We run technology days for schools and need a robot that visitors can watch finding its own way round a room. It should be a wooden robot that drives itself, avoids obstacles and carries a turning camera.

1. Quantity: one this year.
2. Size: within 650 mm long, 450 mm wide and 400 mm high, antennas included, with the camera turned anywhere. It must turn round in an 800 mm aisle.
3. Mass: 5 kg ready to run. One person lifts it with both hands.
4. Load: 5 kg (50 N) of kit on top, with at least 50 mm left clear under the body.
5. Ground: dry floors and rough boards, with 10 mm door thresholds. No stairs. It reaches at least 6 km/h on the level.
6. On its own, it must notice walls ahead, and a drop in the floor in time to stop from 1 m/s. It records heading, tilt and outdoor position. A person can take over by radio.
7. Camera view: 80° to each side, and from 5° below level to 40° above.
8. It must use the computer and camera that we own. The computer is 85 x 56 mm with holes at 58 x 49 mm. The camera board is 25 x 24 mm with holes at 21 x 12.5 mm.
9. Safety: one press stops every drive, and a lost radio link stops the wheels.
10. Power: nominally 12 V at most, for 15 minutes of mixed driving. The drive battery is changed without tools.
11. Cost: materials and bought parts under €900. Our own hours are not counted.
12. Making: a general prototype shop with metal and wood machines, printers, sheet work and an electronics bench. Contract moulders, casters and finishers are within reach, as are the usual trade and hobby suppliers.

---

## What the floor and the load ask

I take 53 N for the robot and 50 N for its load. Polyurethane on a hard floor grips at about 0.8.

Turning on the spot is the hardest duty. With wheels 330 mm apart lengthwise and 336 mm across, about 0.70 of each tyre's grip acts along the wheel. One side then needs 0.70 x 0.8 x 26.5 N x 0.035 m = 0.52 Nm empty, and about 1.01 Nm loaded.

The 800 mm aisle rules out car steering. Two sides at different speeds turn the empty robot about the middle of its wheels. The nose corner is 352 mm from there, so the circle is 0.70 m.

## Getting power to four sprung wheels

| Choice | Taken | Alternative | Why it loses |
|---|---|---|---|
| Drive | One gearmotor a side, with belts | A gearmotor at each wheel | Two more motors add 0.43 kg, and power leads would cross moving arms |
| Running gear | Four wheels on sprung arms | Wheels fixed to the hull | A stiff box lifts a wheel off a 10 mm threshold |
| Running gear | Wheels | Tracks | No stairs are asked for, and tracks add cost |
| Turret support | A wide sliding ring | The servo's own shaft | 20 N against the roof, 89 mm up, puts 1.8 Nm on its bearing |
| Body | Plywood panels on spruce battens | Solid boards | Thin boards split near holes and move with damp |

Each motor is a closed 32 mm planetary unit with a 27 to 1 gearbox. It gives 26 mNm x 27 x 0.85 = 0.6 Nm rated, and 1.5 Nm at the driver's 15 A limit. At 850 rpm, a 70 mm wheel runs at 11 km/h unloaded.

A 9 mm toothed belt inside each wall joins the motor to both pivot shafts. Its pull is 0.6 Nm / 9.55 mm = 63 N rated and 157 N at peak. An idler on a bolt that slides 8 mm in its slot sets the tension, and is tightened from outside.

A second belt runs inside each hollow arm. It turns about the arm's own pivot, so springing doesn't change its length. An empty wheel slips at 0.8 x 13.3 N x 0.035 m = 0.37 Nm, which is 55 N in this 6 mm belt.

## Arms that keep the wheels down

The arm is 20 x 20 x 1.5 mm aluminium tube, 124.5 mm from pivot to axle, and slopes 52°. An oil shock for model cars stands square to it at 92.5 mm. Its 1.6 N/mm spring gives 9.6 N at rest and 55 N after 18° of travel. Spacers under the front shocks' bumpers stop the front arms at 14°.

With 50 N on the hatch, 85% of the load goes to the rear wheels, and their arms rise by about 9°. A 10 mm threshold takes 6° more, so 3° are left.

In a tube 12 mm wide, the arm's two pivot bearings would be only 11.4 mm apart. In a loaded spot turn the rear pair would see about 3.9 Nm of side moment and 340 N each, and bearings this small take about 300 N at rest. The 20 mm width sets them 19.4 mm apart. They then resist about 1.6 Nm empty, or about 80 N each. Loaded, the rear pair sees about 4.1 Nm and 210 N each, and the arm belt's pull adds to that, so this stays open, and larger bearings must be worked out.

## A turret that can't lean on its servo

The turret slides on an acetal ring of 138 mm. Four keepers run in the ring's bore and under its lip, taking side load and tipping. The servo hangs on rubber mounts and supplies only torque. Friction takes about 5.4 N x 0.25 x 62 mm = 0.08 Nm of its 0.3 Nm.

The camera box weighs about 20 g and reaches 50 mm, so tilting takes 0.01 Nm of the small servo's 0.07 Nm. Servo, box and posts stand on one base, which comes out with two screws once the roof is off.

## Seeing a drop before the front wheels

Three ultrasonic modules look through a nose plate that leans forward 45°. The top one looks 46° down. It meets the floor about 320 mm ahead of the front wheels' contact. Stopping from 1 m/s at 4 m/s² takes 125 mm, and a 0.1 s delay adds 100 mm. The other two look 11° and 16° down. A fourth pair of holes stays empty.

Compass, motion sensor and satellite receiver sit on a shelf in the nose, at the far end from the motors.

## Materials and processes for one robot

No mould or die pays at one a year. The €900 limit favours sheet and bar stock, with skate wheels, shocks and complete gearmotors bought ready.

| Pieces | Material | Process | What it asks of the shape |
|---|---|---|---|
| Hull panels, deck, tray, mounts | Plywood, 3 to 5 mm; pivot doublers 15, sensor rails, pivot post and load rim 12 | Routed | Inside corners of 1.6 or 3.1 mm radius or more |
| Turret walls, brow | Plywood, 5 mm | Sawn | Straight strips with bevelled edges |
| Battens, bearers, motor rails, shock doublers, blocks | Spruce | Sawn, most drilled | Plain sections; roof blocks bevelled |
| Arms | Aluminium 6063 | Sawn, reamed, milled | Both walls reamed in line |
| Bosses, shock posts, hubs, keepers, bearing and stop spacers | Aluminium 6061 | Turned | Round steps |
| Arm pulleys, shock forks | Aluminium 7075, anodised | Drilled, turned or milled | Holes drilled while the metal is solid |
| Motor plates | Aluminium 6061, 3 mm | Laser | Flat outline |
| Pivot shafts, axles | Stainless steel 420 | Turned, flat milled | One flat drives the arm pulleys and hubs |
| Hexagon spacers | Stainless steel 303 | Turned | Hexagon bar |
| Slide ring | Acetal | Routed, tapped | Rebate from below |
| Tilt bush | Brass | Turned, tapped | Headed sleeve |
| Interface board | FR4 | Etched, soldered | Through-hole parts |

## Power, leads and stopping

An 11.1 V, 2.2 Ah lithium pack feeds the motors. A 12 V nickel-metal hydride pack feeds the computer. It weighs about 0.2 kg less than a lead battery, and is charged in place through the tail, by a charger made for it. The stop button feeds both servos and the motor relay's coil, so one press cuts all four drives. The released relay also puts 0.47 ohm across the motor driver, which brakes the wheels. The microcontroller drops the relay when the radio is lost.

The camera ribbon and tilt lead pass through the turret floor close to the pan axis, then hang in a free loop. Two clamps under the deck keep the switch and antenna leads off the side belts.

## Building and opening it

The walls get their bosses, battens and bearings first, then the hull is glued and screwed. Sensors, the loaded tray, the complete legs and the motors follow. Each side belt is laid on before its idler. The deck comes last, with the turret on it. Its leads are long enough to plug in with the deck held 150 mm up. Six screws release it again. Two thumb screws open the hatch over the drive battery and fuses.

## Check against the brief

- **Quantity:** met; nothing needs special tooling beyond drilling jigs and a broach for the flatted bores.
- **Making:** met; the shop saws, routes, turns, mills and solders, and a finisher anodises.
- **Size:** met. Length is 573 mm, height about 352 mm with antennas, and width at most 384 mm over the turret's sweep.
- **Turning:** empty, it is met: the 0.70 m circle fits 0.8 m, and a side needs 0.52 Nm against 0.6 Nm rated and 1.5 Nm peak. Loaded, about 35 N on each rear wheel and 17 N on each front one move the turning point some 140 mm aft. The circle grows to about 0.97 m and misses, so the load must move forward, and the turret with it. Loaded turning also stays missed until the arm bearings, pivot shafts and belts are proven, and it exceeds the motors' rated torque. Arms of 20 mm wide tube set the bearings 19.4 mm apart. The side moment still puts about 210 N on each, and the arm belt's 0.7 Nm / 6.7 mm = 104 N adds about 50 N, so little of their 300 N is spare. How long the motors stand 1.01 Nm is to be tested. Each then draws about 11 A, over its 7.5 A breaker and the driver's rated 10 A, so motors, breakers and driver must be uprated.
- **Mass:** missed. I estimate 5.3 kg, to be weighed. The openings in tray and turret floor save some, and the nickel-metal hydride pack about 0.2 kg. The wide arms and the load's rim and strap take back about 0.1 kg of that. Thinner plywood everywhere but in the deck must save about 0.3 kg more, and is to be worked out. The model below doesn't have it yet, and this holds up its release.
- **Lifting:** met; two side handles, 278 to 406 mm behind the nose, span the centre of gravity, at about 330 mm with the wheels evenly loaded.
- **Load:** met at rest; for turning, see above. The deck's narrowest strip, 20 mm behind the hatch, sees 25 N x 230 mm / 4 / 83 mm³ = 17 MPa. Birch plywood takes about 50 MPa along its face grain but far less across it, so the deck must be specified as birch, with its grain across the hull. The load must sit on the hatch, clear of turret and fans, and come off for a battery change. On a bare hatch nothing would keep it there, so a glued rim 12 mm high surrounds it. A strap closes over it, with an eyelet at each end under the head of a thumb screw. That leaves the load 106 x 82 mm, and the buyer must be asked whether the kit fits.
- **Clearance:** met at rest, with about 85 mm empty and 80 mm loaded. With the shocks' full stroke, a hard dip that puts only the front arms on their stops would leave about 46 mm for a moment, which misses the 50 mm. Hard 6 mm spacers under the front shocks' bumpers stop those arms 4° sooner. That leaves about 55 mm, less what the rubber gives, which is to be tested.
- **Thresholds:** the arms have the travel; climbing, impacts and rough boards are to be tested.
- **Speed:** 11 km/h unloaded; to be tested with 5 kg.
- **Walls and drops:** to be tested, floor echoes included. At full speed it can't stop for a drop. The microcontroller's program must limit motor voltage to keep it under 1 m/s, except while a radio driver holds a full-speed switch. A loaded spot turn needs more voltage than that, so there the program must limit the turning rate instead, by the motion sensor.
- **Heading, tilt, position and radio:** sensors and receiver are fitted; to be tested.
- **Camera view:** met; 90° each way, 10° down and 45° up from the deck, which itself stands 1.4° nose down.
- **Computer and camera:** met; both hole patterns are kept.
- **Stopping:** one press is met by the circuit. The stop on a lost radio link also depends on the microcontroller's program, and is to be tested. There is no holding brake, so it can roll on a slope. The ground asked for has no slopes, so a label beside the main switch must keep it to level floors; the model lacks it so far.
- **Voltage and battery change:** met; the packs are 11.1 V and 12 V, and hatch and strap open by hand.
- **Running time:** to be tested. The drive pack lasts 9 minutes at 14 A, so 15 minutes needs an average under 8.8 A. The computer's 0.8 Ah pack lasts 24 minutes at 2 A.
- **Cost:** not costed. Stock sheet, plain battens and bought running gear serve it, but all parts must be priced against the €900 before release.

design.py (build123d, millimetres) builds the pieces and their assembly, and ends with product, the parts list, where each made piece names the folder of its shop programs. Its other words: bodies: what moves as one, the first standing still; joins: how the copies of a body hold; joints: a tree, each at 0 in the pose drawn; stops: copies that meet at the end of a range; loops: pins that close a linkage; couples: gears, screws, belts and cables; rolls: how it runs on the floor; springs: their two ends; cables: drawn only; order: each copy with the way it comes from, and how far; show: about six seconds of the product at work; along: threaded on before the wire is fixed; carries: the load of its use; yearly: how many are made in a year; spec: the ratings, loads, sizes and flows of such a product; drives: what moves each axis; tools: tool points with their payload. Part 1 of 4:

FILE: design.py
"""Sanglier: a plywood tank robot with a camera turret, on four sprung and driven skate wheels.

Each side has one gearmotor. A toothed belt inside the hull turns the pivot shafts of that side's two arms, and a belt inside
each arm turns its wheel's axle, all at 1 to 1. The robot steers by running its two sides at different speeds.
The nose points to -y, and the robot's left is +x. Sizes are those of the level hull, whose tip is at y = 0.
Machine screws and plain nuts go on with thread locker.
"""
import math

from build123d import *


def sin(degrees):
    return math.sin(math.radians(degrees))


def cos(degrees):
    return math.cos(math.radians(degrees))


def tan(degrees):
    return math.tan(math.radians(degrees))


def grid(length, width):
    """The corners of a rectangle about the origin."""
    return [(i * length / 2, j * width / 2) for i in (-1, 1) for j in (-1, 1)]


def ring(radius, count, start=45):
    """Points evenly spaced on a circle."""
    return [(radius * cos(start + 360 * k / count), radius * sin(start + 360 * k / count)) for k in range(count)]


SIDES = {"left": 1, "right": -1}
CLEAR = {2: 2.2, 2.5: 2.8, 3: 3.4, 4: 4.5, 6: 6.6}  # clearance holes
PILOT, TAPPING_PILOT = 2, 1.6  # for 3 mm wood screws and 2.2 mm tapping screws
WOOD_HEAD, SUNK_HEAD = 6, {3: 6.72, 4: 8.96}  # countersunk heads: wood screws, ISO 10642
EDGE, SMALL_EDGE, SPACER_EDGE = 0.3, 0.2, 0.1  # lead-in chamfers

# ---- Hull
PLY, THIN_PLY = 5, 3
HULL_W = 240
HULL_L = 570
FLOOR_Z, TIP_Z, TOP_Z = 86, 194, 228
NOSE_LEAN = 45  # the nose plate leans forward, and the brow strip back, by this much
BEVEL_LAND = 0.5  # left on bevelled edges
ROUTER_R, SMALL_ROUTER_R = 3.1, 1.6  # inside corners of routed pieces
HOUSED, GROOVE_PLAY = 2, (0.2, 2.4)  # a piece that stands in a routed groove: how deep, and the groove's extra width and length
DECK_SET_BACK = 5
OUTER_X, INNER_X = HULL_W / 2, HULL_W / 2 - PLY
CHIN_Y, BROW_Y = (TIP_Z - FLOOR_Z) * tan(NOSE_LEAN), (TOP_Z - TIP_Z) * tan(NOSE_LEAN)
NOSE_L, BROW_L = CHIN_Y / sin(NOSE_LEAN), BROW_Y / sin(NOSE_LEAN)
INSIDE_Z, TAIL_Y, DECK_Z = FLOOR_Z + PLY, HULL_L - PLY, TOP_Z + PLY
NOSE = Pos(0, 0, TIP_Z) * Rot(90 + NOSE_LEAN, 0, 0)  # Y up the nose plate, Z out of it
BROW = Pos(0, 0, TIP_Z) * Rot(90 - NOSE_LEAN, 0, 0)

BATTEN = 15  # spruce battens in the hull's corners
BATTEN_X, BATTEN_END = INNER_X - BATTEN / 2, TAIL_Y - BATTEN
FLOOR_BATTEN_Y = 120
NOSE_BATTEN_W, NOSE_BATTEN_L = 25, 130
FLOOR_SIDE_SCREWS, FLOOR_SCREWS = (158, 335, 512), (138, 315, 532)  # y
DECK_SCREWS, DECK_BLOCK_L, DECK_BLOCK_SCREWS = (85, 330, 510), 70, (-18, 18)  # y
TAIL_SIDE_SCREWS, TAIL_SCREWS = (150, 192), (106, 210)  # z
NOSE_SIDE_SCREWS = (30, 70, 120)  # down the nose
BEARER_Y, BEARER_SCREW_X = (241, 412), 40
DRAIN_D, DRAINS = 7, [(x, BEARER_Y[1] + BATTEN) for x in (-80, 0, 80)]  # behind the rear bearer
DOUBLER = 30  # blocks behind the suspension bolts that meet no batten
T_NUT_D, T_NUT_L = 5.5, {"T-nut": 8, "Base T-nut": 4, "Hatch T-nut": 4}  # for the screws of deck, tilt base and hatch
HANDLE_Y, HANDLE_Z = 342, 216  # on the side plates; their grips span the centre of gravity
HANDLE_SPAN, HANDLE_H, HANDLE_D, HANDLE_FOOT = 128, 44, 8, (20, 2)
CHARGE_AT, CHARGE_D = (-70, 132), 8  # the NiMH pack's charging socket in the tail plate

# ---- Ultrasonic modules (HC-SR04) and navigation sensors
CAN_D, CAN_L, CAN_PITCH, CAN_HOLE = 16, 12, 26, 17
PCB = 1.6
SONAR_L, SONAR_W, SONAR_HOLES = 45, 20, grid(41, 16.5)
SONAR_BOLTS = [(x, y) for x, y in SONAR_HOLES if y > 0]
SONARS = [(16, 0, 0, 180), (48, 35, 5, 0), (130, 30, 3.5, 0)]  # down the nose, raised from its normal, set back, spun
EMPTY_ROW, EMPTY_HOLE = 106, 15.5
RAIL_X, RAIL_T = 30, 12  # the rails and carriers that aim the modules
RAIL_TOP, RAIL_TONGUE = 7, (12, 146)  # down the nose
RAIL_WINDOW_AT, RAIL_WINDOW = (106, 19), 14
CARRIER_LOW, CARRIER_HIGH, CARRIER_NOTCH, CARRIER_SCREW = -7, 15, 34, 3
SHELF_Y, SHELF_Z, SHELF_L, SHELF_W, SHELF_SCREW_Y = 86, 153, 126, 38, 78
NAV = {"GPS": (0, 36, 26), "IMU": (-50, 21, 16), "Compass": (50, 18, 16)}  # x, length, width
NAV_INSET = 2.5

# ---- Suspension and road wheels
WHEEL_D, WHEEL_W, CORE_D, HUB_D = 70, 24, 58, 40
FRONT_AXLE_Y, WHEELBASE = 162, 330
REAR_DROP = 8  # the rear arms are mounted lower, so the hull stands a little nose down
TUBE, TUBE_H, TUBE_WALL = 20, 20, 1.5
ARM_X, ARM_SLOPE, ARM_REACH, ARM_HEAD, ARM_TOE = 138, 52, 124.5, 8, 9
ARM_RANGE = (-3, 18)  # from where the robot's own weight holds the arm
BOSS_D, BOSS_HOLE, BOSS_L, BOSS_FLANGE = 15.9, 16, 19, (24, 2)  # glued through wall and batten, it holds the pivot shaft's bearings
END_PLAY, SLIP = 0.2, 0.02  # along a pin; and on the diameter of what slides on
SHOCK_AT, SHOCK_L, EYE_D, EYE_BORE, EYE_W = 92.5, 110, 9, 5, 6.5  # a 1/10 scale buggy shock under the robot's weight, square to the arm
FORK_W, FORK_GAP, FORK_TOE, FORK_CROTCH, FORK_TOP, ROD_THREAD = 16.5, 6.6, 5, 12, 24, 7  # the shock's lower end straddles the arm's belt
SLOT_L, SLOT_R, SLOT_SHIFT = 20, 2.6, 1.5  # takes the shock's fork
SPRING_D, SPRING_WIRE, SPRING_COILS, SPRING_FROM, SPRING_TO = 16, 1.4, 8, 31, 88
PISTON_Z, PISTON_T, BUMPER_D, BUMPER_L = 70, 2, 8, 3
STROKES = [SHOCK_L - math.hypot(SHOCK_AT * (1 - cos(swing)), SHOCK_L - SHOCK_AT * sin(swing)) for swing in ARM_RANGE]
STOP_SPACER_L, FRONT_STOP = 6, 14.08  # hard spacers under the front shocks' bumpers stop those arms at this angle
POST_L, POST_BORE = ARM_X - EYE_W / 2 - END_PLAY - OUTER_X, 3.1  # the post of the shock's upper eye
PIVOT_Y, PIVOT_Z = FRONT_AXLE_Y - ARM_REACH * cos(ARM_SLOPE), WHEEL_D / 2 + ARM_REACH * sin(ARM_SLOPE)
EYE_Y = PIVOT_Y + SHOCK_AT * cos(ARM_SLOPE) + SHOCK_L * sin(ARM_SLOPE)
EYE_Z = PIVOT_Z - SHOCK_AT * sin(ARM_SLOPE) + SHOCK_L * cos(ARM_SLOPE)
AXLES = {"front": (0, 0), "rear": (WHEELBASE, -REAR_DROP)}
CORNERS = {f"{end} {name}": (side, *shift) for end, shift in AXLES.items() for name, side in SIDES.items()}
RAKE = Pos(0, FRONT_AXLE_Y, WHEEL_D / 2) * Rot(math.degrees(math.atan(REAR_DROP / WHEELBASE)), 0, 0) * Pos(0, -FRONT_AXLE_Y, -WHEEL_D / 2)
NUTS = {2: (4, 1.6), 2.5: (5, 2), 3: (5.5, 2.4), 4: (7, 3.2), 6: (10, 5.2)}  # across flats, height
LOCK_NUTS = {3: 4, 4: 5, 6: 7}
WASHERS = {3: (3.2, 7, 0.5), 4: (4.3, 9, 0.8)}  # ISO 7089: bore, outside, thickness
WIDE_WASHERS = {3: (3.2, 9, 0.8), 4: (4.3, 20, 1.25), 6: (6.4, 18, 1.6)}  # on the hull's wood
SHAFT_D, SHAFT_FLAT, FLAT_START, SHAFT_THREAD = 6, 0.5, 2.5, 12  # pivot shafts and axles: the flat drives pulleys and hubs
THREAD_D, THREAD_L = SHAFT_D - 0.02, SHAFT_THREAD + 1.5  # the tip, with its run-out, is turned under the fit
SHAFT_FIT, D_BORE, SPACER_BORE = SHAFT_D - 0.01, SHAFT_D + 0.05, SHAFT_D + 0.1
HEAD_D, HEAD_H, SHAFT_TIP = 10.5, 2.8, 3  # their domed heads, and how far they stand out of their nuts
HEAD_SLOT = (1.6, 1.4)  # width and depth of the screwdriver slot in a pivot shaft's head
LAND_D, LAND_H = 7.2, 0.3  # a step that bears on a bearing's inner ring only
HEX_AF, HEX_L = NUTS[6][0], 3.2  # one spacer between hull and arm, two between arm and wheel
BEARINGS = {"arm": (12, 4, 13.6, 0.8), "hull": (13, 5, 15, 1.1)}  # MF126 and F686: outside, width, flange and its thickness
TUBE_ROOM = TUBE - 2 * TUBE_WALL
ARM_BORE, BOSS_BORE = (outside + SLIP for outside, *_ in BEARINGS.values())
ARM_PULLEY_L = TUBE_ROOM - 2 * BEARINGS["arm"][3]  # the bearings' flanges lie inside the tube, and the pulley holds them apart
ARM_BEARING_FACE = ARM_PULLEY_L / 2 + BEARINGS["arm"][1]
WHEEL_X = ARM_X + ARM_BEARING_FACE + 2 * HEX_L + WHEEL_W / 2
WHEEL_SEAT, WHEEL_BORE = (22, 7), 18  # a skate wheel's seats for 608 bearings, which take the knurled hubs, and its bore between them
KNURL_GRIP = 0.04

# ---- Drive: belts and pulleys are 3GT
BELT_PITCH, BELT_BACK, CORD = 3, 1.26, 0.38  # from the pulley's tips: the belt's back and its cord
GROOVE_D, GROOVE_DEEP = 2, 1.2
ARM_TEETH, ARM_BELT_W, ARM_PULLEY_FLANGE, ARM_PULLEY_HUB, ARM_PULLEY_LAND = 14, 6, (16, 0.4), (9, 4), 0.15  # a belt of 291 on the arm's reamed centres
SIDE_TEETH, SIDE_BELT_W, SIDE_PULLEY_FLANGE, SIDE_PULLEY_L = 20, 9, (23, 1), 12  # a belt of 1002 round motor, both pivots and the idler
ARM_PULLEY_R, SIDE_PULLEY_R = (teeth * BELT_PITCH / (2 * math.pi) - CORD for teeth in (ARM_TEETH, SIDE_TEETH))
SHIM = (SPACER_BORE, 8, 1)
HULL_BEARING_X = (OUTER_X - BOSS_L - BEARINGS["hull"][3], OUTER_X + BOSS_FLANGE[1] + BEARINGS["hull"][3])  # their far faces
BELT_X = HULL_BEARING_X[0] - SHIM[2] - SIDE_PULLEY_L / 2
IDLER_Y, IDLER_Z, IDLER_D, IDLER_L, IDLER_SLEEVE = 403, 150, 20, 11, (9, 12)  # on the belt's back, it wraps the rear pivot's pulley by 133 degrees
TAKE_UP = 8  # the idler's bolt slides so far in its slot
BELT_RELIEF = (24, 20)  # in the nose plate's back, beside each batten: the side belt passes there over the front pulley's flange
PIVOT_DOUBLER = (387, 431, 110, 166)  # y and z: it backs the rear pivot and the idler
DRIVE_Y, DRIVE_Z, DRIVE_LEAN = 527, 170, 13  # the motor's mount leans with the belt
GEARBOX_D, GEARBOX_L, MOTOR_D, MOTOR_L = 32, 30, 28, 48  # a 32 mm planetary gearmotor
MOTOR_PILOT, MOTOR_SCREWS, MOTOR_TAPS, MOTOR_SHAFT_L, MOTOR_FLAT_L = (19, 2), ring(13, 4), 6, 20, 15
MOTOR_RAIL_L, MOTOR_PLATE_W, MOTOR_PLATE_T, MOTOR_BOLTS = 30, 36, 3, [(0, -24), (0, 24)]
MOTOR_X = INNER_X - DOUBLER - MOTOR_PLATE_T

# ---- Deck
PAN_Y, PAN_POSE, PAN_SWING = 268, -30, 90
RING_D, RING_BORE, RING_T, RING_REBATE, RING_BOLTS = 138, 112, 8, (120, 4), ring(64.5, 4)  # the turret's plain bearing
KEEPER_D, KEEPER_FLANGE, KEEPER_PLAY = 10, (17, 3.3), 0.2  # four keepers run in the ring's bore and under its lip
KEEPERS = ring((RING_BORE - KEEPER_D) / 2 - KEEPER_PLAY, 4)
CABLE_R, CABLE_SLOT, GROMMET_D, GROMMET_BORE = 38, 20, 22, 17
FAN, FAN_T, FANS, FAN_BOLTS = 60, 15, [(-36, 530), (36, 530)], grid(50, 50)  # over the closed motors, clear of all terminals
VENT_D, VENT_W, VENT_PITCH = 56, 3.2, 6.4
HATCH_Y, HATCH, LID, LID_SCREWS = 444, (120, 76), (156, 92), [(-69, 0), (69, 0)]  # over the motor battery and the fuses
LOAD_RIM, LOAD_RIM_W, LOAD_RIM_H = (114, 90), 4, 12  # on the hatch, round the load
ANTENNAS = [(-85, 548), (85, 548)]
PANEL_D, STOP_AT, SWITCH_AT = 16, (-97, 410), (97, 410)  # pressed downward, outside the turret's sweep
# Servos, from the horn's face: length, width, shaft from the end, top of case, of tabs, bottom, horn thickness, tab holes and their size
PAN_SERVO = dict(length=40, width=20, shaft=10, top=7.5, tabs=15, bottom=45.5, horn=4, holes=grid(48, 10), hole=4.5)
TILT_SERVO = dict(length=23, width=12, shaft=6, top=9, tabs=13.5, bottom=32, horn=2, holes=[(-14, 0), (14, 0)], hole=2.4)
TAB_T, HORN_RIM = 2.5, 3
MOUNT_D, MOUNT_T = 7.5, 2  # the pan servo's rubber mounts, on which it follows the turret's bearing
PAN_HORN_SCREWS, TILT_HORN_SCREWS = ring(7, 4), ring(9, 2)

# ---- Turret, about its own axis; the camera looks to -Y
TURRET_Z, ROOF_Z = DECK_Z + RING_T, 330
WALL_Z, WALL_SINK = TURRET_Z + PLY, 1.5  # the walls stand in a rebate round the floor
FACE_Y, FACE_X, SHOULDER_Y, SHOULDER_X, SLOT_X = -140, 53, -37, 80, 17  # at the roof
BACK_Y = 70
FACE_LEAN, TEMPLE_LEAN, FLANK_LEAN = 24, 12, 8
ROOF_GAP, BLOCK_L, BLOCK_W, BLOCK_H, BLOCK_SCREW = 0.5, 30, 22, 20, 12  # three blocks take the roof's screws
TILT_Y, TILT_Z, TILT_POSE, TILT_RANGE = -139, 282, -5, (-10, 45)
BOX_W, BOX_H, BOX_REACH, SHIELD_R, SHIELD_AHEAD = 32, 29, 50, 23, 14
LID_FROM, LID_L = 13, 25
LENS_HOLE, CAMERA_HOLES = 7, (21, 12.5)  # a Raspberry Pi camera's holes; its lens is level with the lower two
CAMERA_GAP = 3
CAMERA_SCREWS = [(x, y + CAMERA_HOLES[1] / 2) for x, y in grid(*CAMERA_HOLES)]
DRIVER_HOLE = 5.5  # in each camera side, for the horn's screws in the other
POST_FRONT, POST_BACK, POST_TOP, PIVOT_POST_T, POST_SCREWS = 11, 25, 16, 12, (-2, 16)
POST_FOOT = WALL_Z + PLY - HOUSED - TILT_Z
TILT_BASE_AT, TILT_BASE, TILT_BASE_WINDOW = (4, -132), (100, 52), (34, 34)  # lifts out with servo and camera
TILT_BASE_SCREWS = [(-38, -120), (46, -120)]
BUSH_D, BUSH_GAP = 5, 2  # the camera box's idle pivot
TURRET = Pos(0, PAN_Y, 0) * Rot(0, 0, PAN_POSE)
TRUNNION = TURRET * Pos(0, TILT_Y, TILT_Z)
CAMERA = TRUNNION * Rot(-TILT_POSE, 0, 0)

# ---- Equipment tray
TRAY_W, TRAY_T, TRAY_FRONT, TRAY_BACK, TRAY_SCREW_X = 176, 4, 148, 488, 78
TRAY_Z = INSIDE_Z + BATTEN + TRAY_T
TRAY_WINDOWS = [(-68, 283, 26, 60), (46, 337, 38, 22), (-42, 237, 52, 16), (42, 239, 52, 14), (-70, 460, 22, 42), (72, 375, 18, 44)]  # x, y, length, width
SPACER_H, STANDOFF_STUD, EAR_T, POCKET = 8, 6, 3, 1.5
BOARD_Z = TRAY_Z + SPACER_H
BOARDS = {"Computer": ((-30, 190), (58, 49)), "Interface": ((46, 190), (72, 72)),
          "Driver": ((-43, 353), (78, 56)), "Converter": ((46, 337), (53, 23))}  # centre and pitch of the holes
BATTERIES = {"NiMH": (284, (90, 53, 11)), "LiPo": (462, (105, 34, 25))}  # y, size
STRAP_W, STRAP_T = 20, 1.5
FUSES = {name: (x, BEARER_Y[1]) for name, x in (("logic", 44), ("motor", -38), ("left", 22), ("right", -56))}
FUSE_EARS = [(0, -23), (0, 23)]
RELAY_AT, RELAY_EARS, RECEIVER_AT = (-10, BEARER_Y[1]), [(0, -19), (0, 19)], (72, 284)
RESISTOR_AT, RESISTOR_EARS = (32, 369), [(-9, -10), (9, 10)]
PROTECTION_AT, PROTECTION = (72, 460), (28, 50)
CLAMP_Y, CLAMP, CLAMP_SLOT = 241, (22, BATTEN, 6), (18, 3)  # holds the turret's leads, on a block as high as a doubler
CLAMP_Z = TRAY_Z + DOUBLER
DECK_CLAMP_X, DECK_CLAMP_Y, LANE = 40, 375, 4  # two more under the deck keep the switches' and antennas' leads off the side belts
INTERFACE = 80
# Sockets of the interface board: x, y, plug. Only leads with the same supply pins share a kind of plug, so that a swap does no harm.
SOCKETS = {"sonar 1": (-20, -35, "Four-way plug"), "sonar 2": (-3, -35, "Four-way plug"), "sonar 3": (14, -35, "Four-way plug"),
           "IMU": (-27, -25, "Four-way plug"), "GPS": (-10, -25, "Four-way plug"), "Compass": (7, -25, "Four-way plug"), "computer": (27, -25, "Four-way plug"),
           "pan": (-31, 23, "Three-way plug"), "tilt": (-18, 23, "Three-way plug"), "stop": (-6, 23, "Stop plug"), "fan 2": (5, 23, "Two-way plug"),
           "receiver": (17, 23, "Receiver plug"), "supply": (31, 24, "Supply plug"),
           "driver": (-20, 35, "Five-way plug"), "relay": (-4, 35, "Relay plug"), "fan 1": (8, 35, "Two-way plug"), "pack": (20, 35, "Sense plug")}
PLUG_KINDS = {"Two-way plug": ("XH", 2), "Three-way plug": ("XH", 3), "Four-way plug": ("XH", 4), "Five-way plug": ("XH", 5), "Supply plug": ("VH", 2),
              "Stop plug": ("EH", 2), "Receiver plug": ("PH", 3), "Relay plug": ("PH", 2), "Sense plug": ("ZH", 2)}  # JST series, ways
JST = {"XH": (2.5, 2.4, 5.8, 7, 10), "VH": (3.96, 0.9, 5.8, 7, 10), "EH": (2.5, 2.5, 3.8, 6, 8),
       "PH": (2, 1.9, 4.5, 6, 8), "ZH": (1.5, 3, 3.5, 4.5, 5.6)}  # pitch, length beyond the ways, depth, height of socket and of plug
PLUG_H, PIN_ROW, SUPPLY_PITCH = 10, 0.5, JST["VH"][0]

ON_BASE, UNDER_TOP = (Align.CENTER, Align.CENTER, Align.MIN), (Align.CENTER, Align.CENTER, Align.MAX)
UP, DOWN, AFT, FORE = (0, 0, 1), (0, 0, -1), (0, 1, 0), (0, -1, 0)


def facing(point, way):
    """A place whose Z points that way."""
    return Plane(origin=point, z_dir=way).location


def nose_point(down, deep):
    """y and z of a point so far down the nose plate and behind its face."""
    return tuple((NOSE * Pos(0, -down, -deep)).position)[1:]


SONAR_PLACES = [NOSE * Pos(0, -down, 0) * Rot(-raised, 0, 0) * Pos(0, 0, -back) * Rot(0, 0, spin) for down, raised, back, spin in SONARS]
CARRIER_PLACES = [place * Pos(0, 0, -CAN_L - PCB) * Rot(0, 180, 0) for place in SONAR_PLACES]
NOSE_BATTEN_DEEP = PLY + NOSE_BATTEN_W / 2
NOSE_PIVOT = (NOSE.inverse() * Pos(0, PIVOT_Y, PIVOT_Z)).position  # the front arms' pivot, from the nose plate
SIDE_SCREWS = ([(y, INSIDE_Z + BATTEN / 2) for y in FLOOR_SIDE_SCREWS]
               + [(y + beside, TOP_Z - BATTEN / 2) for y in DECK_SCREWS for beside in DECK_BLOCK_SCREWS]
               + [(TAIL_Y - BATTEN / 2, z) for z in TAIL_SIDE_SCREWS] + [nose_point(down, NOSE_BATTEN_DEEP) for down in NOSE_SIDE_SCREWS])
UNDER_SCREWS = [(s * BATTEN_X, y) for s in (1, -1) for y in FLOOR_SCREWS] + [(s * BEARER_SCREW_X, y) for y in BEARER_Y for s in (1, -1)]
BACK_SCREWS = [(s * BATTEN_X, z) for s in (1, -1) for z in TAIL_SCREWS]
DECK_BOLTS = [(s * BATTEN_X, y) for s in (1, -1) for y in DECK_SCREWS]
TRAY_SCREWS = [(s * TRAY_SCREW_X, y) for y in BEARER_Y for s in (1, -1)]
BOARD_BOLTS = [(x + i, y + j) for (x, y), pitch in BOARDS.values() for i, j in grid(*pitch)]
EAR_BOLTS = [(x + i, y + j) for (x, y), ears in [*((at, FUSE_EARS) for at in FUSES.values()), (RELAY_AT, RELAY_EARS), (RESISTOR_AT, RESISTOR_EARS)] for i, j in ears]
TRAY_BOLTS = BOARD_BOLTS + EAR_BOLTS
NAV_BOLTS = [(x + s * (length / 2 - NAV_INSET), width / 2 - NAV_INSET) for x, length, width in NAV.values() for s in (1, -1)]
RAIL_BOLTS = [(DRIVE_Y - across * sin(DRIVE_LEAN), DRIVE_Z + across * cos(DRIVE_LEAN)) for _, across in MOTOR_BOLTS]
HANDLE_BOLTS = [(HANDLE_Y + s * HANDLE_SPAN / 2, HANDLE_Z) for s in (1, -1)]
HATCH_BOLTS = [(x, HATCH_Y + y) for x, y in LID_SCREWS]
PAN_BODY_Y = PAN_Y + PAN_SERVO["length"] / 2 - PAN_SERVO["shaft"]
PAN_BOLTS = [(x, PAN_BODY_Y + y) for y, x in PAN_SERVO["holes"]]
TILT_BODY = TILT_SERVO["length"] / 2 - TILT_SERVO["shaft"]
SERVO_POST_X, PIVOT_POST_X = BOX_W / 2 + TILT_SERVO["tabs"] + TAB_T, -BOX_W / 2 - BUSH_GAP - PIVOT_POST_T
PIVOT_POST_SCREWS = [(PIVOT_POST_X + PIVOT_POST_T / 2, TILT_Y + y) for y in POST_SCREWS]


# ================================================================ Hull
def groove(width, length):
    """The groove for a square-cornered edge of that size, which stops against its round corners."""
    with BuildSketch() as outline:
        RectangleRounded(width + GROOVE_PLAY[0], length + GROOVE_PLAY[1], SMALL_ROUTER_R)
    return outline.sketch


def idler_slot():
    with BuildSketch() as slot:
        with Locations((IDLER_Y, IDLER_Z)):
            SlotCenterToCenter(TAKE_UP, CLEAR[6], rotation=90)
    return slot.sketch


def make_left_side():
    with BuildPart() as side:
        with BuildSketch():
            Polygon((0, TIP_Z), (CHIN_Y, FLOOR_Z), (HULL_L, FLOOR_Z), (HULL_L, TOP_Z), (BROW_Y, TOP_Z), align=None)
            add(idler_slot(), mode=Mode.SUBTRACT)
        extrude(amount=PLY)
        with Locations((0, 0, PLY)):
            with Locations(*SIDE_SCREWS):
                CounterSinkHole(CLEAR[3] / 2, WOOD_HEAD / 2, counter_sink_angle=90)
            with Locations(*AXLES.values()):
                with Locations((PIVOT_Y, PIVOT_Z)):
                    Hole(BOSS_HOLE / 2)
                with Locations((EYE_Y, EYE_Z)):
                    Hole(CLEAR[3] / 2)
            with Locations(*HANDLE_BOLTS, *RAIL_BOLTS):
                Hole(CLEAR[4] / 2)
    return side.part


def make_right_side():
    return mirror(make_left_side(), Plane.XY)


def make_floor():
    """Underside up: X across, Y toward the nose. The front edge is bevelled to lie against the nose plate."""
    front = CHIN_Y + PLY / cos(NOSE_LEAN)
    run = (PLY - BEVEL_LAND) * tan(NOSE_LEAN)
    with BuildPart() as floor:
        with BuildSketch(Plane.YZ):
            Polygon((-TAIL_Y, 0), (run - front, 0), (run - front, BEVEL_LAND), (-front, PLY), (-TAIL_Y, PLY), align=None)
        extrude(amount=INNER_X, both=True)
        with Locations(*[(x, -y, PLY) for x, y in UNDER_SCREWS]):
            CounterSinkHole(CLEAR[3] / 2, WOOD_HEAD / 2, counter_sink_angle=90)
        with Locations(*[(x, -y) for x, y in DRAINS]):
            Hole(DRAIN_D / 2)
    return floor.part


def make_nose_plate():
    """Its top edge lies under the brow strip; the lower one is bevelled level with the floor."""
    foot = NOSE_L + (PLY - BEVEL_LAND) * tan(NOSE_LEAN)
    with BuildPart() as nose:
        with BuildSketch(Plane.YZ):
            Polygon((-PLY, 0), (-NOSE_L, 0), (-foot, BEVEL_LAND - PLY), (-foot, -PLY), (-PLY, -PLY), align=None)
        extrude(amount=INNER_X, both=True)
        with Locations((CAN_PITCH / 2, 0), (-CAN_PITCH / 2, 0)):
            with Locations(*[Pos(0, -down) * Rot(-raised, 0, 0) for down, raised, _, _ in SONARS]):
                Cylinder(CAN_HOLE / 2, 3 * CAN_L, mode=Mode.SUBTRACT)
            with Locations((0, -EMPTY_ROW)):
                Hole(EMPTY_HOLE / 2)
        with BuildSketch(Plane.XY.offset(-PLY)):  # grooves for the sensor rails, and reliefs for the side belts
            with Locations(*[(s * RAIL_X, -sum(RAIL_TONGUE) / 2) for s in (1, -1)]):
                add(groove(RAIL_T, RAIL_TONGUE[1] - RAIL_TONGUE[0]))
            with Locations(*[(s * (INNER_X - BATTEN - BELT_RELIEF[0] / 2), NOSE_PIVOT.Y) for s in (1, -1)]):
                RectangleRounded(*BELT_RELIEF, ROUTER_R)
        extrude(amount=HOUSED, mode=Mode.SUBTRACT)
    return nose.part


def make_brow():
    with BuildPart() as brow:
        with BuildSketch(Plane.YZ):
            Polygon((0, 0), (0, -PLY), (BROW_L + PLY * tan(NOSE_LEAN), -PLY), (BROW_L, 0), align=None)
        extrude(amount=INNER_X, both=True)
    return brow.part


def make_tail_plate():
    with BuildPart() as tail:
        with Locations((0, (FLOOR_Z + TOP_Z) / 2)):
            Box(2 * INNER_X, TOP_Z - FLOOR_Z, PLY, align=ON_BASE)
        with Locations(*[(x, z, PLY) for x, z in BACK_SCREWS]):
            CounterSinkHole(CLEAR[3] / 2, WOOD_HEAD / 2, counter_sink_angle=90)
        with Locations(CHARGE_AT):
            Hole(CHARGE_D / 2 + 0.1)
    return tail.part


def batten(start, end, across=(), upright=(), width=BATTEN):
    """A batten along Y, with holes (y, offset, diameter) across it along X and upright along Z."""
    with BuildPart() as strip:
        with Locations((0, (start + end) / 2)):
            Box(BATTEN, end - start, width)
        for y, z, d in across:
            with Locations(facing((0, y, z), (1, 0, 0))):
                Hole(d / 2)
        for y, x, d in upright:
            with Locations((x, y)):
                Hole(d / 2)
    return strip.part


def pilots(places):
    return [(y, 0, PILOT) for y in places]


def make_floor_batten():
    return batten(FLOOR_BATTEN_Y, BATTEN_END, pilots(FLOOR_SIDE_SCREWS), pilots(FLOOR_SCREWS))


def make_deck_block():
    return batten(-DECK_BLOCK_L / 2, DECK_BLOCK_L / 2, pilots(DECK_BLOCK_SCREWS), [(0, 0, T_NUT_D)])


def make_tail_batten():
    """It also backs the rear shock's bolt."""
    bolt = (EYE_Z - REAR_DROP, TAIL_Y - BATTEN / 2 - EYE_Y - WHEELBASE, CLEAR[3])
    return batten(INSIDE_Z, TOP_Z, [*pilots(TAIL_SIDE_SCREWS), bolt], pilots(TAIL_SCREWS))


def make_nose_batten():
    """It also carries the front arm's pivot boss."""
    holes = pilots(-down for down in NOSE_SIDE_SCREWS) + [(NOSE_PIVOT.Y, NOSE_PIVOT.Z + NOSE_BATTEN_DEEP, BOSS_HOLE)]
    return batten(-PLY - NOSE_BATTEN_L, -PLY, holes, width=NOSE_BATTEN_W)


def make_bearer():
    return batten(BATTEN + 0.5 - INNER_X, INNER_X - BATTEN - 0.5, upright=pilots(s * x for s in (1, -1) for x in (BEARER_SCREW_X, TRAY_SCREW_X)))


def make_pivot_doubler():
    front, back, low, high = PIVOT_DOUBLER
    with BuildPart() as doubler:
        with BuildSketch():
            with Locations(((front + back) / 2, (low + high) / 2)):
                RectangleRounded(back - front, high - low, 6)
            add(idler_slot(), mode=Mode.SUBTRACT)
        extrude(amount=BATTEN / 2, both=True)
        with Locations((PIVOT_Y + WHEELBASE, PIVOT_Z - REAR_DROP)):
            Hole(BOSS_HOLE / 2)
    return doubler.part


def make_motor_rail():
    """Two hold the motor's plate off the wall, and the belt runs between them."""
    return batten(-MOTOR_RAIL_L / 2, MOTOR_RAIL_L / 2, upright=[(0, 0, CLEAR[4])], width=DOUBLER)


def make_shock_doubler():
    return batten(-DOUBLER / 2, DOUBLER / 2, [(0, 0, CLEAR[3])], width=DOUBLER)


def make_clamp_block():
    return batten(-CLAMP[0] / 2, CLAMP[0] / 2, width=DOUBLER)


def make_deck():
    with BuildPart() as deck:
        with BuildSketch():
            with Locations((0, HULL_L)):
                Rectangle(HULL_W, HULL_L - BROW_Y - DECK_SET_BACK, align=(Align.CENTER, Align.MAX))
            with Locations((0, PAN_BODY_Y)):
                RectangleRounded(PAN_SERVO["width"] + 1, PAN_SERVO["length"] + 1, SMALL_ROUTER_R, mode=Mode.SUBTRACT)
            with BuildLine(mode=Mode.PRIVATE) as sweep_of_leads:
                CenterArc((0, PAN_Y), CABLE_R, -90 - PAN_SWING, 2 * PAN_SWING)
            SlotArc(sweep_of_leads.wire(), CABLE_SLOT, mode=Mode.SUBTRACT)
            with Locations((0, HATCH_Y)):
                RectangleRounded(*HATCH, 6, mode=Mode.SUBTRACT)
            for k in range(-4, 5):
                with Locations(*[(x + k * VENT_PITCH, y) for x, y in FANS]):
                    SlotOverall(math.sqrt(VENT_D ** 2 - (2 * k * VENT_PITCH) ** 2), VENT_W, rotation=90, mode=Mode.SUBTRACT)
        extrude(amount=PLY)
        with Locations(*[(x, y, PLY) for x, y in DECK_BOLTS]):
            CounterSinkHole(CLEAR[4] / 2, SUNK_HEAD[4] / 2, counter_sink_angle=90)
        with Locations(*PAN_BOLTS, *[(x, PAN_Y + y) for x, y in RING_BOLTS], *[(x + i, y + j) for x, y in FANS for i, j in FAN_BOLTS]):
            Hole(CLEAR[3] / 2)
        with Locations(*HATCH_BOLTS):
            Hole(T_NUT_D / 2)
        with Locations(STOP_AT, SWITCH_AT):
            Hole(PANEL_D / 2 + 0.15)
        with Locations(*ANTENNAS):
            Hole(6.5 / 2)  # SMA bulkhead socket
    return deck.part


def make_hatch():
    with BuildPart() as hatch:
        with BuildSketch():
            RectangleRounded(*LID, 12)
        extrude(amount=THIN_PLY)
        with Locations(*LID_SCREWS):
            Hole(CLEAR[4] / 2)
    return hatch.part


def make_load_rim():
    """Glued on the hatch, it keeps the load from sliding."""
    length, width = LOAD_RIM
    with BuildPart() as rim:
        with BuildSketch():
            RectangleRounded(length, width, ROUTER_R + LOAD_RIM_W)
            RectangleRounded(length - 2 * LOAD_RIM_W, width - 2 * LOAD_RIM_W, ROUTER_R, mode=Mode.SUBTRACT)
        extrude(amount=LOAD_RIM_H)
    return rim.part


def make_slide_ring():
    """The turret's floor slides on its top, and the keepers in its bore and under its lip."""
    with BuildPart() as slide:
        Cylinder(RING_D / 2, RING_T, align=ON_BASE)
        with Locations(facing((0, 0, 0), DOWN)):
            CounterBoreHole(RING_BORE / 2, RING_REBATE[0] / 2, RING_REBATE[1])
        with Locations(*RING_BOLTS):
            Hole(3 / 2)  # tapped M3
    return slide.part


# ================================================================ Sensor mounts and tray
def seat_point(row, up=0, z=None):
    """y and z on the seat of a sensor carrier: so far up from the module's axis, or at the height z."""
    origin, above = CARRIER_PLACES[row].position, (CARRIER_PLACES[row] * Pos(0, 1, 0)).position
    along = up if z is None else (z - origin.Z) / (above.Z - origin.Z)
    return tuple(origin + (above - origin) * along)[1:]


def make_sensor_rail():
    """Glued into a groove of the nose plate: three seats aim the ultrasonic modules, and a level edge carries the shelf."""
    with BuildPart() as rail:
        with BuildSketch() as outline:
            Polygon(*[nose_point(down, PLY - HOUSED) for down in RAIL_TONGUE], seat_point(2, CARRIER_LOW - 2), seat_point(2, z=SHELF_Z),
                    seat_point(1, z=SHELF_Z), seat_point(1, CARRIER_HIGH + 1), seat_point(0, CARRIER_HIGH + 3),
                    nose_point(RAIL_TOP, CAN_L + PCB), align=None)
            for corner in (seat_point(1, z=SHELF_Z), seat_point(0, CARRIER_HIGH + 3)):
                fillet(outline.vertices().sort_by_distance((*corner, 0))[0], ROUTER_R)
            with Locations(nose_point(*RAIL_WINDOW_AT)):
                Circle(RAIL_WINDOW / 2, mode=Mode.SUBTRACT)
        extrude(amount=RAIL_T / 2, both=True)
        for place in CARRIER_PLACES:
            with Locations(Plane.YZ.location.inverse() * place * Pos(0, CARRIER_SCREW, 0)):
                Hole(PILOT / 2, 20)
        with Locations(facing((SHELF_SCREW_Y, SHELF_Z, 0), AFT)):
            Hole(PILOT / 2, 14)
    return rail.part


def make_sensor_carrier():
    with BuildPart() as carrier:
        with BuildSketch() as outline:
            with Locations((0, (CARRIER_LOW + CARRIER_HIGH) / 2)):
                Rectangle(2 * RAIL_X + RAIL_T, CARRIER_HIGH - CARRIER_LOW)
            with Locations((0, SONAR_W / 2)):  # room for chips and plug
                RectangleRounded(CARRIER_NOTCH, 2 * SONAR_W, ROUTER_R, align=(Align.CENTER, Align.MAX), mode=Mode.SUBTRACT)
        extrude(amount=PLY)
        with Locations(*SONAR_BOLTS):
            Hole(CLEAR[2] / 2)
        with Locations((RAIL_X, CARRIER_SCREW, PLY), (-RAIL_X, CARRIER_SCREW, PLY)):
            CounterSinkHole(CLEAR[3] / 2, WOOD_HEAD / 2, counter_sink_angle=90)
    return carrier.part


def make_shelf():
    with BuildPart() as shelf:
        with BuildSketch():
            RectangleRounded(SHELF_L, SHELF_W, 4)
        extrude(amount=PLY)
        with Locations(*NAV_BOLTS):
            Hole(CLEAR[2] / 2)
        with Locations(*[(s * RAIL_X, SHELF_SCREW_Y - SHELF_Y, PLY) for s in (1, -1)]):
            CounterSinkHole(CLEAR[3] / 2, WOOD_HEAD / 2, counter_sink_angle=90)
    return shelf.part


def make_tray():
    with BuildPart() as tray:
        with BuildSketch():
            with Locations((0, (TRAY_FRONT + TRAY_BACK) / 2)):
                RectangleRounded(TRAY_W, TRAY_BACK - TRAY_FRONT, 6)
            for name in ("Computer", "Interface", "Driver"):  # air windows
                centre, (length, width) = BOARDS[name]
                with Locations(centre):
                    RectangleRounded(length - 12, width - 12, 6, mode=Mode.SUBTRACT)
            for x, y, length, width in TRAY_WINDOWS:
                with Locations((x, y)):
                    RectangleRounded(length, width, 6, mode=Mode.SUBTRACT)
            for y, (length, width, _) in BATTERIES.values():
                with Locations((0, y)):
                    RectangleRounded(length - 20, width - 20, 6, mode=Mode.SUBTRACT)
                with Locations((0, y - width / 2 - 1.5), (0, y + width / 2 + 1.5)):
                    SlotCenterToCenter(STRAP_W + 1, 4, mode=Mode.SUBTRACT)
        extrude(amount=-TRAY_T)
        with BuildSketch():
            for y, (length, width, _) in BATTERIES.values():
                with Locations((0, y)):
                    RectangleRounded(length + 1, width + 1, ROUTER_R)
        extrude(amount=-POCKET, mode=Mode.SUBTRACT)
        with Locations(*TRAY_BOLTS):
            Hole(CLEAR[2.5] / 2)
        with Locations(*TRAY_SCREWS):
            CounterSinkHole(CLEAR[3] / 2, WOOD_HEAD / 2, counter_sink_angle=90)
    return tray.part


def make_interface_board():
    """Carries the microcontroller, the sockets of all signal leads, and the relay's and the buzzer's transistors."""
    with BuildPart() as board:
        Box(INTERFACE, INTERFACE, PCB, align=ON_BASE)
        with Locations(*grid(*BOARDS["Interface"][1])):
            Hole(2.7 / 2)
        x, y, _ = SOCKETS["supply"]
        with Locations(*[(x + s * SUPPLY_PITCH / 2, y + PIN_ROW) for s in (1, -1)]):
            Hole(1.7 / 2)  # the supply socket's pins
    return board.part


# ================================================================ Turret
def wall_plane(start, end, lean):
    """The outer face of a turret wall: X along its top edge, Y up the slope, Z outward."""
    heading = math.degrees(math.atan2(end[1] - start[1], end[0] - start[0]))
    return Plane(Pos(*start, ROOF_Z) * Rot(0, 0, heading) * Rot(90 - lean, 0, 0))


FACE = wall_plane((0, FACE_Y), (FACE_X, FACE_Y), FACE_LEAN)
TEMPLE = wall_plane((FACE_X, FACE_Y), (SHOULDER_X, SHOULDER_Y), TEMPLE_LEAN)
FLANK = wall_plane((SHOULDER_X, SHOULDER_Y), (SHOULDER_X, BACK_Y), FLANK_LEAN)
BACK = wall_plane((0, BACK_Y), (-SHOULDER_X, BACK_Y), TEMPLE_LEAN)
FAR_FLANK = wall_plane((-SHOULDER_X, BACK_Y), (-SHOULDER_X, SHOULDER_Y), FLANK_LEAN)
FAR_TEMPLE = wall_plane((-SHOULDER_X, SHOULDER_Y), (-FACE_X, FACE_Y), TEMPLE_LEAN)
SHOULDER = Plane(origin=FLANK.origin, z_dir=FLANK.z_dir - TEMPLE.z_dir)  # the mitre between temple and flank
TEMPLE_MIDDLE = math.dist((FACE_X, FACE_Y), (SHOULDER_X, SHOULDER_Y)) / 2
BLOCK_PLACES = [wall.location * Pos(x, PLY * tan(TEMPLE_LEAN), -PLY) * Rot(TEMPLE_LEAN - 90, 0, 0)
                for wall, x in ((TEMPLE, TEMPLE_MIDDLE), (FAR_TEMPLE, TEMPLE_MIDDLE), (BACK, 0))]
ROOF_SCREWS = [tuple((place * Pos(0, BLOCK_SCREW, 0)).position)[:2] for place in BLOCK_PLACES]


def turret_outline(z, inset=0):
    """The corners at which the walls meet at the height z, so far inside their outer faces."""
    walls = [wall.offset(-inset) for wall in (FACE, TEMPLE, FLANK, BACK, FAR_FLANK, FAR_TEMPLE)]
    return [tuple(Plane.XY.offset(z).intersect(a.intersect(b)))[:2] for a, b in zip(walls, walls[1:] + walls[:1])]


def turret_wall(plane, *ends):
    """A strip with a level top and foot, cut off at each end by a plane of the turret."""
    lean = math.degrees(math.asin(plane.z_dir.Z))
    height, step = (ROOF_Z - WALL_Z + WALL_SINK) / cos(lean), PLY * tan(lean)
    with BuildPart() as wall:
        with BuildSketch(Plane.YZ):
            Polygon((0, 0), (-height, 0), (step - height, -PLY), (step, -PLY), align=None)
        extrude(amount=HULL_W, both=True)
        for end in ends:
            split(bisect_by=Plane(plane.location.inverse() * end.location), keep=Keep.BOTTOM)
    return wall.part


def make_left_cheek():
    return turret_wall(FACE, -Plane.YZ.offset(SLOT_X), TEMPLE.offset(-PLY))


def make_right_cheek():
    return mirror(make_left_cheek(), Plane.YZ)


def make_left_temple():
    return turret_wall(TEMPLE, FACE, SHOULDER)


def make_right_temple():
    return mirror(make_left_temple(), Plane.YZ)


def make_left_flank():
    return turret_wall(FLANK, -SHOULDER, BACK)


def make_right_flank():
    return mirror(make_left_flank(), Plane.YZ)


def make_turret_back():
    return turret_wall(BACK, FLANK.offset(-PLY), FAR_FLANK.offset(-PLY))


def inside_of_walls():
    with BuildSketch() as inside:
        Polygon(*turret_outline(WALL_Z, PLY), align=None)
    return inside.sketch


def make_turret_floor():
    with BuildPart() as floor:
        with BuildSketch():
            Polygon(*turret_outline(WALL_Z - WALL_SINK), align=None)
        extrude(amount=PLY - WALL_SINK)
        extrude(inside_of_walls(), PLY)
        with BuildSketch():
            with Locations((0, -CABLE_R)):
                Circle(GROMMET_D / 2)
            with Locations(*ring(CABLE_R - 2, 4, 0)[:3], *[(s * CABLE_R, TILT_Y + 48) for s in (1, 0, -1)]):  # lightening holes
                Circle(16)
            with Locations(TILT_BASE_AT):
                RectangleRounded(*TILT_BASE_WINDOW, 6)
            with Locations(*[(s * (BACK_Y - 5), BACK_Y - 9) for s in (1, -1)]):
                Circle(14)
        extrude(amount=PLY, mode=Mode.SUBTRACT)
        with Locations(*[(x, y, PLY) for x, y in KEEPERS]):
            CounterSinkHole(CLEAR[3] / 2, SUNK_HEAD[3] / 2, counter_sink_angle=90)
        with Locations(*TILT_BASE_SCREWS):
            Hole(T_NUT_D / 2)
        with Locations(*PAN_HORN_SCREWS):
            Hole(CLEAR[3] / 2)
        Hole(6 / 2)  # reaches the horn's own screw
    return floor.part


def make_roof():
    with BuildPart() as roof:
        with BuildSketch():
            Polygon(*turret_outline(ROOF_Z, PLY + ROOF_GAP), align=None)
        extrude(amount=-PLY)
        with Locations(*ROOF_SCREWS):
            CounterSinkHole(CLEAR[3] / 2, WOOD_HEAD / 2, counter_sink_angle=90)
    return roof.part


def make_roof_block():
    """Bevelled to the wall that it is glued to; its origin is on that wall's top inner edge."""
    top, foot = -PLY, -PLY - BLOCK_H
    with BuildPart() as block:
        with BuildSketch(Plane.YZ):
            Polygon((top * tan(TEMPLE_LEAN), top), (foot * tan(TEMPLE_LEAN), foot), (BLOCK_W, foot), (BLOCK_W, top), align=None)
        extrude(amount=BLOCK_L / 2, both=True)
        with Locations((0, BLOCK_SCREW, top)):
            Hole(PILOT / 2)
    return block.part


def make_tilt_base():
    """The play of its two screws centres the camera box between the cheeks."""
    with BuildPart() as base:
        with BuildSketch():
            with Locations(TILT_BASE_AT):
                RectangleRounded(*TILT_BASE, 5)
                RectangleRounded(*TILT_BASE_WINDOW, 6, mode=Mode.SUBTRACT)
        extrude(amount=PLY)
        with BuildSketch(Plane.XY.offset(PLY)):  # grooves for the two posts
            for x, thickness in ((SERVO_POST_X, PLY), (PIVOT_POST_X, PIVOT_POST_T)):
                with Locations((x + thickness / 2, TILT_Y + (POST_BACK - POST_FRONT) / 2)):
                    add(groove(thickness, POST_FRONT + POST_BACK))
        extrude(amount=-HOUSED, mode=Mode.SUBTRACT)
        with Locations(*[facing((x, y, 0), DOWN) for x, y in PIVOT_POST_SCREWS]):
            CounterSinkHole(CLEAR[3] / 2, WOOD_HEAD / 2, counter_sink_angle=90)
        with Locations(*TILT_BASE_SCREWS):
            Hole(CLEAR[4] / 2)
    return base.part


def post_outline():
    """A tilt post about the tilt axis, X aft and Y up; its front corner is cut back under the leaning cheek."""
    with BuildSketch() as outline:
        Polygon((-POST_FRONT, POST_FOOT), (POST_BACK, POST_FOOT), (POST_FRONT, POST_TOP), (4.5 - POST_FRONT, POST_TOP), (-POST_FRONT, POST_TOP - 10), align=None)
    return outline.sketch


def nut_slot():
    """Keeps the tilt servo's two nuts from turning."""
    with BuildSketch(Plane.XY.offset(PLY)) as slot:
        with Locations((0, -TILT_BODY)):
            SlotCenterToCenter(math.dist(*TILT_SERVO["holes"]) + 2.5, NUTS[2][0] + 0.2, rotation=90)
    return slot.sketch


def make_servo_post():
    with BuildPart() as post:
        extrude(post_outline(), PLY)
        with BuildSketch():
            with Locations((0, -TILT_BODY)):
                RectangleRounded(TILT_SERVO["width"] + 0.4, TILT_SERVO["length"] + 0.4, SMALL_ROUTER_R)
        extrude(amount=PLY, mode=Mode.SUBTRACT)
        extrude(nut_slot(), -NUTS[2][1], mode=Mode.SUBTRACT)
        with Locations(*[(x, y - TILT_BODY) for y, x in TILT_SERVO["holes"]]):
            Hole(CLEAR[2] / 2)
    return post.part


def make_pivot_post():
    """Screwed to the base, so that the camera box and then the servo come off."""
    with BuildPart() as post:
        extrude(post_outline(), PIVOT_POST_T)
        Hole(3.1 / 2)
        with Locations(*[facing((y, POST_FOOT, PIVOT_POST_T / 2), FORE) for y in POST_SCREWS]):
            Hole(PILOT / 2, 14)
    return post.part


def make_camera_face():
    with BuildPart() as face:
        Box(BOX_W, BOX_H, PLY, align=ON_BASE)
        Hole(LENS_HOLE / 2)
        with Locations(*CAMERA_SCREWS):
            Hole(TAPPING_PILOT / 2)
    return face.part


def make_camera_side():
    """A neck that widens to a rounded shield about the tilt axis. The second one is turned over, so that its wide holes face the horn's screws."""
    neck = -SHIELD_AHEAD - math.sqrt(SHIELD_R ** 2 - (BOX_H / 2) ** 2)
    with BuildPart() as side:
        with BuildSketch() as outline:
            Rectangle(BOX_REACH - PLY, BOX_H, align=(Align.MAX, Align.CENTER))
            with Locations((-SHIELD_AHEAD / 2, 0)):
                SlotCenterToCenter(SHIELD_AHEAD, 2 * SHIELD_R)
            fillet(outline.vertices().filter_by_position(Axis.X, neck - 0.1, neck + 0.1), ROUTER_R)
        extrude(amount=THIN_PLY)
        Hole(BUSH_D / 2 + 0.15)
        with Locations(*TILT_HORN_SCREWS):
            Hole(2.4 / 2)
        with Locations(*[(x, -y) for x, y in TILT_HORN_SCREWS]):
            Hole(DRIVER_HOLE / 2)
    return side.part


def make_camera_lid():
    with BuildPart() as lid:
        Box(BOX_W - 2 * THIN_PLY, LID_L, THIN_PLY, align=UNDER_TOP)
    return lid.part


# ================================================================ Turned pieces: steps of (diameter, length) along Z
def stepped(steps, start=0, edge=EDGE):
    """(radius, z) along the outside of a stepped shaft, with a lead-in chamfer on every outer corner."""
    points, z, sizes = [], start, [0, *(d for d, _ in steps), 0]
    for before, (d, length), after in zip(sizes, steps, sizes[2:]):
        lead, trail = (min(edge, length / 2, (d - other) / 2) for other in (before, after))
        points += [(d / 2 - lead, z), (d / 2, z + lead)] if lead > 0.05 else [(d / 2, z)]
        z += length
        points += [(d / 2, z - trail), (d / 2 - trail, z)] if trail > 0.05 else [(d / 2, z)]
    return [p for p, q in zip(points, [None, *points]) if q is None or math.dist(p, q) > 1e-6]


def half_section(outside, bore=0, edge=EDGE):
    """What is revolved: the outside, and a through bore with chamfered mouths, or a list of its (radius, z)."""
    low, high = outside[0][1], outside[-1][1]
    inside = bore if isinstance(bore, list) else [(bore / 2 + edge, low), (bore / 2, low + edge), (bore / 2, high - edge), (bore / 2 + edge, high)]
    with BuildSketch(Plane.XZ) as section:
        Polygon(*outside, *(inside[::-1] if bore else [(0, high), (0, low)]), align=None)
    return section.sketch


def turned(outside, bore=0, edge=EDGE):
    with BuildPart() as piece:
        revolve(half_section(outside, bore, edge))
    return piece.part


SHOCK_POST = stepped([(14, 5), (7, POST_L - 5), (EYE_BORE - 0.06, EYE_W + 2 * END_PLAY)], edge=SMALL_EDGE)
PIVOT_BOSS = stepped([(BOSS_D, BOSS_L - END_PLAY), BOSS_FLANGE], END_PLAY - BOSS_L)  # it ends short of the inner bearing's flange: the spacer parts the bearings
BEARING_SPACER = stepped([(SHIM[1], HULL_BEARING_X[1] - HULL_BEARING_X[0] - 2 * BEARINGS["hull"][1])], edge=SPACER_EDGE)
KEEPER = stepped([KEEPER_FLANGE, (KEEPER_D, RING_T - RING_REBATE[1] + KEEPER_PLAY)])

TILT_BUSH = stepped([(BUSH_D, BUSH_GAP + THIN_PLY + 1), (10, 3)])
WHEEL_HUB = stepped([(WHEEL_BORE - 0.2, WHEEL_W / 2 - WHEEL_SEAT[1]), (WHEEL_SEAT[0] + KNURL_GRIP, WHEEL_SEAT[1])], edge=0.5)


def make_pivot_boss():
    return turned(PIVOT_BOSS, BOSS_BORE)


def make_bearing_spacer():
    return turned(BEARING_SPACER, SPACER_BORE, SPACER_EDGE)


def make_shock_post():
    return turned(SHOCK_POST, POST_BORE, SMALL_EDGE)


def make_stop_spacer():
    """Slid onto a front shock's rod while its plastic end and spring cup are off."""
    return turned(stepped([(BUMPER_D, STOP_SPACER_L)]), 3.6)


def make_tilt_bush():
    return turned(TILT_BUSH, 3, SMALL_EDGE)


def make_keeper():
    return turned(KEEPER, 3)  # tapped M3


def make_arm():
    """Rectangular tube, X from the pivot to the axle, with a bearing in each wall at both; the shock's fork goes through a slot in the upper wall."""
    with BuildPart() as arm:
        with BuildSketch(Plane.YZ.offset(-ARM_HEAD)):
            Rectangle(TUBE_H, TUBE)
            Rectangle(TUBE_H - 2 * TUBE_WALL, TUBE_ROOM, mode=Mode.SUBTRACT)
        extrude(amount=ARM_HEAD + ARM_REACH + ARM_TOE)
        with Locations((0, 0), (ARM_REACH, 0)):
            Hole(ARM_BORE / 2)
        with Locations((SHOCK_AT, 0)):
            Hole(EYE_BORE / 2)
        with BuildSketch(Plane.XZ.offset(-TUBE_H / 2)):
            with Locations((SHOCK_AT + SLOT_SHIFT, 0)):
                RectangleRounded(SLOT_L, TUBE_ROOM, SLOT_R)
        extrude(amount=TUBE_WALL, mode=Mode.SUBTRACT)
    return arm.part


def make_shock_fork():
    """Screwed onto the shock's rod in place of its plastic end; Z runs from the pin toward the shock."""
    with BuildPart() as fork:
        with Locations((0, 0, -FORK_TOE)):
            Box(FORK_W, EYE_D, FORK_TOE + FORK_TOP, align=ON_BASE)
        with BuildSketch(Plane.XZ):
            SlotOverall(2 * FORK_CROTCH, FORK_GAP, rotation=90)
        extrude(amount=EYE_D, both=True, mode=Mode.SUBTRACT)
        with Locations(facing((0, 0, 0), (1, 0, 0))):
            Hole(EYE_BORE / 2)
        Hole(3 / 2)  # tapped M3
    return fork.part


# ================================================================ Drive
PIVOT_SHAFT_L = round(ARM_X + ARM_BEARING_FACE - BELT_X + SIDE_PULLEY_L / 2 + LOCK_NUTS[6] + SHAFT_TIP)
AXLE_L = round(WHEEL_X + WHEEL_W / 2 - ARM_X + ARM_BEARING_FACE + LOCK_NUTS[6] + SHAFT_TIP)
HEAD_RIM = 0.8  # below the dome
DOME_R = ((HEAD_D / 2) ** 2 + (HEAD_H - HEAD_RIM) ** 2) / (2 * (HEAD_H - HEAD_RIM))


def shank(length):
    """(radius, z) from a shaft's tip to the rim of its head; Z = 0 bears on the first bearing."""
    return [(THREAD_D / 2 - 0.7, -length), (THREAD_D / 2, 0.7 - length), (THREAD_D / 2, THREAD_L - length), (SHAFT_FIT / 2, THREAD_L + EDGE - length),
            (SHAFT_FIT / 2, 0), (LAND_D / 2, 0), (LAND_D / 2, LAND_H), (HEAD_D / 2, LAND_H), (HEAD_D / 2, LAND_H + HEAD_RIM)]


def headed_shaft(length):
    """A bolt with a domed head, a fitted shank with a flat, and M6 at its tip: its nut clamps inner rings, spacers, pulleys and hubs into one."""
    outline, crown = shank(length), (0, LAND_H + HEAD_H)
    with BuildPart() as shaft:
        with BuildSketch(Plane.XZ):
            with BuildLine():
                Polyline(crown, (0, -length), *outline)
                RadiusArc(outline[-1], crown, -DOME_R)
            make_face()
        revolve()
        with Locations((SHAFT_D / 2 - SHAFT_FLAT, 0, -FLAT_START)):
            Box(1, SHAFT_D, length, align=(Align.MIN, Align.CENTER, Align.MAX), mode=Mode.SUBTRACT)
    return shaft.part


def make_pivot_shaft():
    """A screwdriver holds it by the slot while its lock nut is tightened, to 2.5 Nm."""
    with BuildPart() as shaft:
        add(headed_shaft(PIVOT_SHAFT_L))
        with Locations((0, 0, LAND_H + HEAD_H)):
            Box(HEAD_SLOT[0], HEAD_D, HEAD_SLOT[1], align=UNDER_TOP, mode=Mode.SUBTRACT)
    return shaft.part


def make_axle():
    return headed_shaft(AXLE_L)


def d_bore():
    """Slides onto a shaft's flat."""
    with BuildSketch() as bore:
        Circle(D_BORE / 2)
        with Locations((D_BORE / 2 - SHAFT_FLAT, 0)):
            Rectangle(1, D_BORE, align=(Align.MIN, Align.CENTER), mode=Mode.SUBTRACT)
    return bore.sketch


def make_hex_spacer():
    with BuildPart() as spacer:
        with BuildSketch(Plane.XY.offset(LAND_H)):
            RegularPolygon(HEX_AF / 2, 6, major_radius=False)
        extrude(amount=HEX_L - 2 * LAND_H)
        Cylinder(LAND_D / 2, HEX_L, align=ON_BASE)
        Hole(SPACER_BORE / 2)
    return spacer.part


def make_wheel_hub():
    """Knurled, and pressed into a bearing seat of the skate wheel; the two of a wheel meet in its middle."""
    with BuildPart() as hub:
        revolve(half_section(WHEEL_HUB))
        extrude(d_bore(), WHEEL_W, mode=Mode.SUBTRACT)
    return hub.part


def grooves(radius, teeth):
    """The centres of a pulley's round grooves."""
    return ring(radius - GROOVE_DEEP + GROOVE_D / 2, teeth, 0)


ARM_PULLEY_SLOT = ARM_PULLEY_L - 2 * (ARM_PULLEY_LAND + ARM_PULLEY_HUB[1] + ARM_PULLEY_FLANGE[1])


def make_arm_pulley():
    """Its grooves are drilled through both flanges, and open as the teeth are turned to size; its lands are faced to suit the tube."""
    land = (LAND_D, ARM_PULLEY_LAND)
    with BuildPart() as pulley:
        revolve(half_section(stepped([land, ARM_PULLEY_HUB, ARM_PULLEY_FLANGE, (2 * ARM_PULLEY_R, ARM_PULLEY_SLOT), ARM_PULLEY_FLANGE, ARM_PULLEY_HUB, land],
                                     -ARM_PULLEY_L / 2, 0)))
        with Locations(*grooves(ARM_PULLEY_R, ARM_TEETH)):
            Hole(GROOVE_D / 2)
        extrude(d_bore(), ARM_PULLEY_L, both=True, mode=Mode.SUBTRACT)
    return pulley.part


def make_side_pulley():
    """Bought, with a set screw between its teeth."""
    slot = SIDE_PULLEY_L - 2 * SIDE_PULLEY_FLANGE[1]
    with BuildPart() as pulley:
        revolve(half_section(stepped([SIDE_PULLEY_FLANGE, (2 * SIDE_PULLEY_R, slot), SIDE_PULLEY_FLANGE], -SIDE_PULLEY_L / 2, 0), SHAFT_D + SLIP))
        with Locations(*grooves(SIDE_PULLEY_R, SIDE_TEETH)):
            Cylinder(GROOVE_D / 2, slot, mode=Mode.SUBTRACT)
        Cylinder(3 / 2, SIDE_PULLEY_R + 1, rotation=(0, 90, 0), align=ON_BASE, mode=Mode.SUBTRACT)  # tapped M3
    return pulley.part
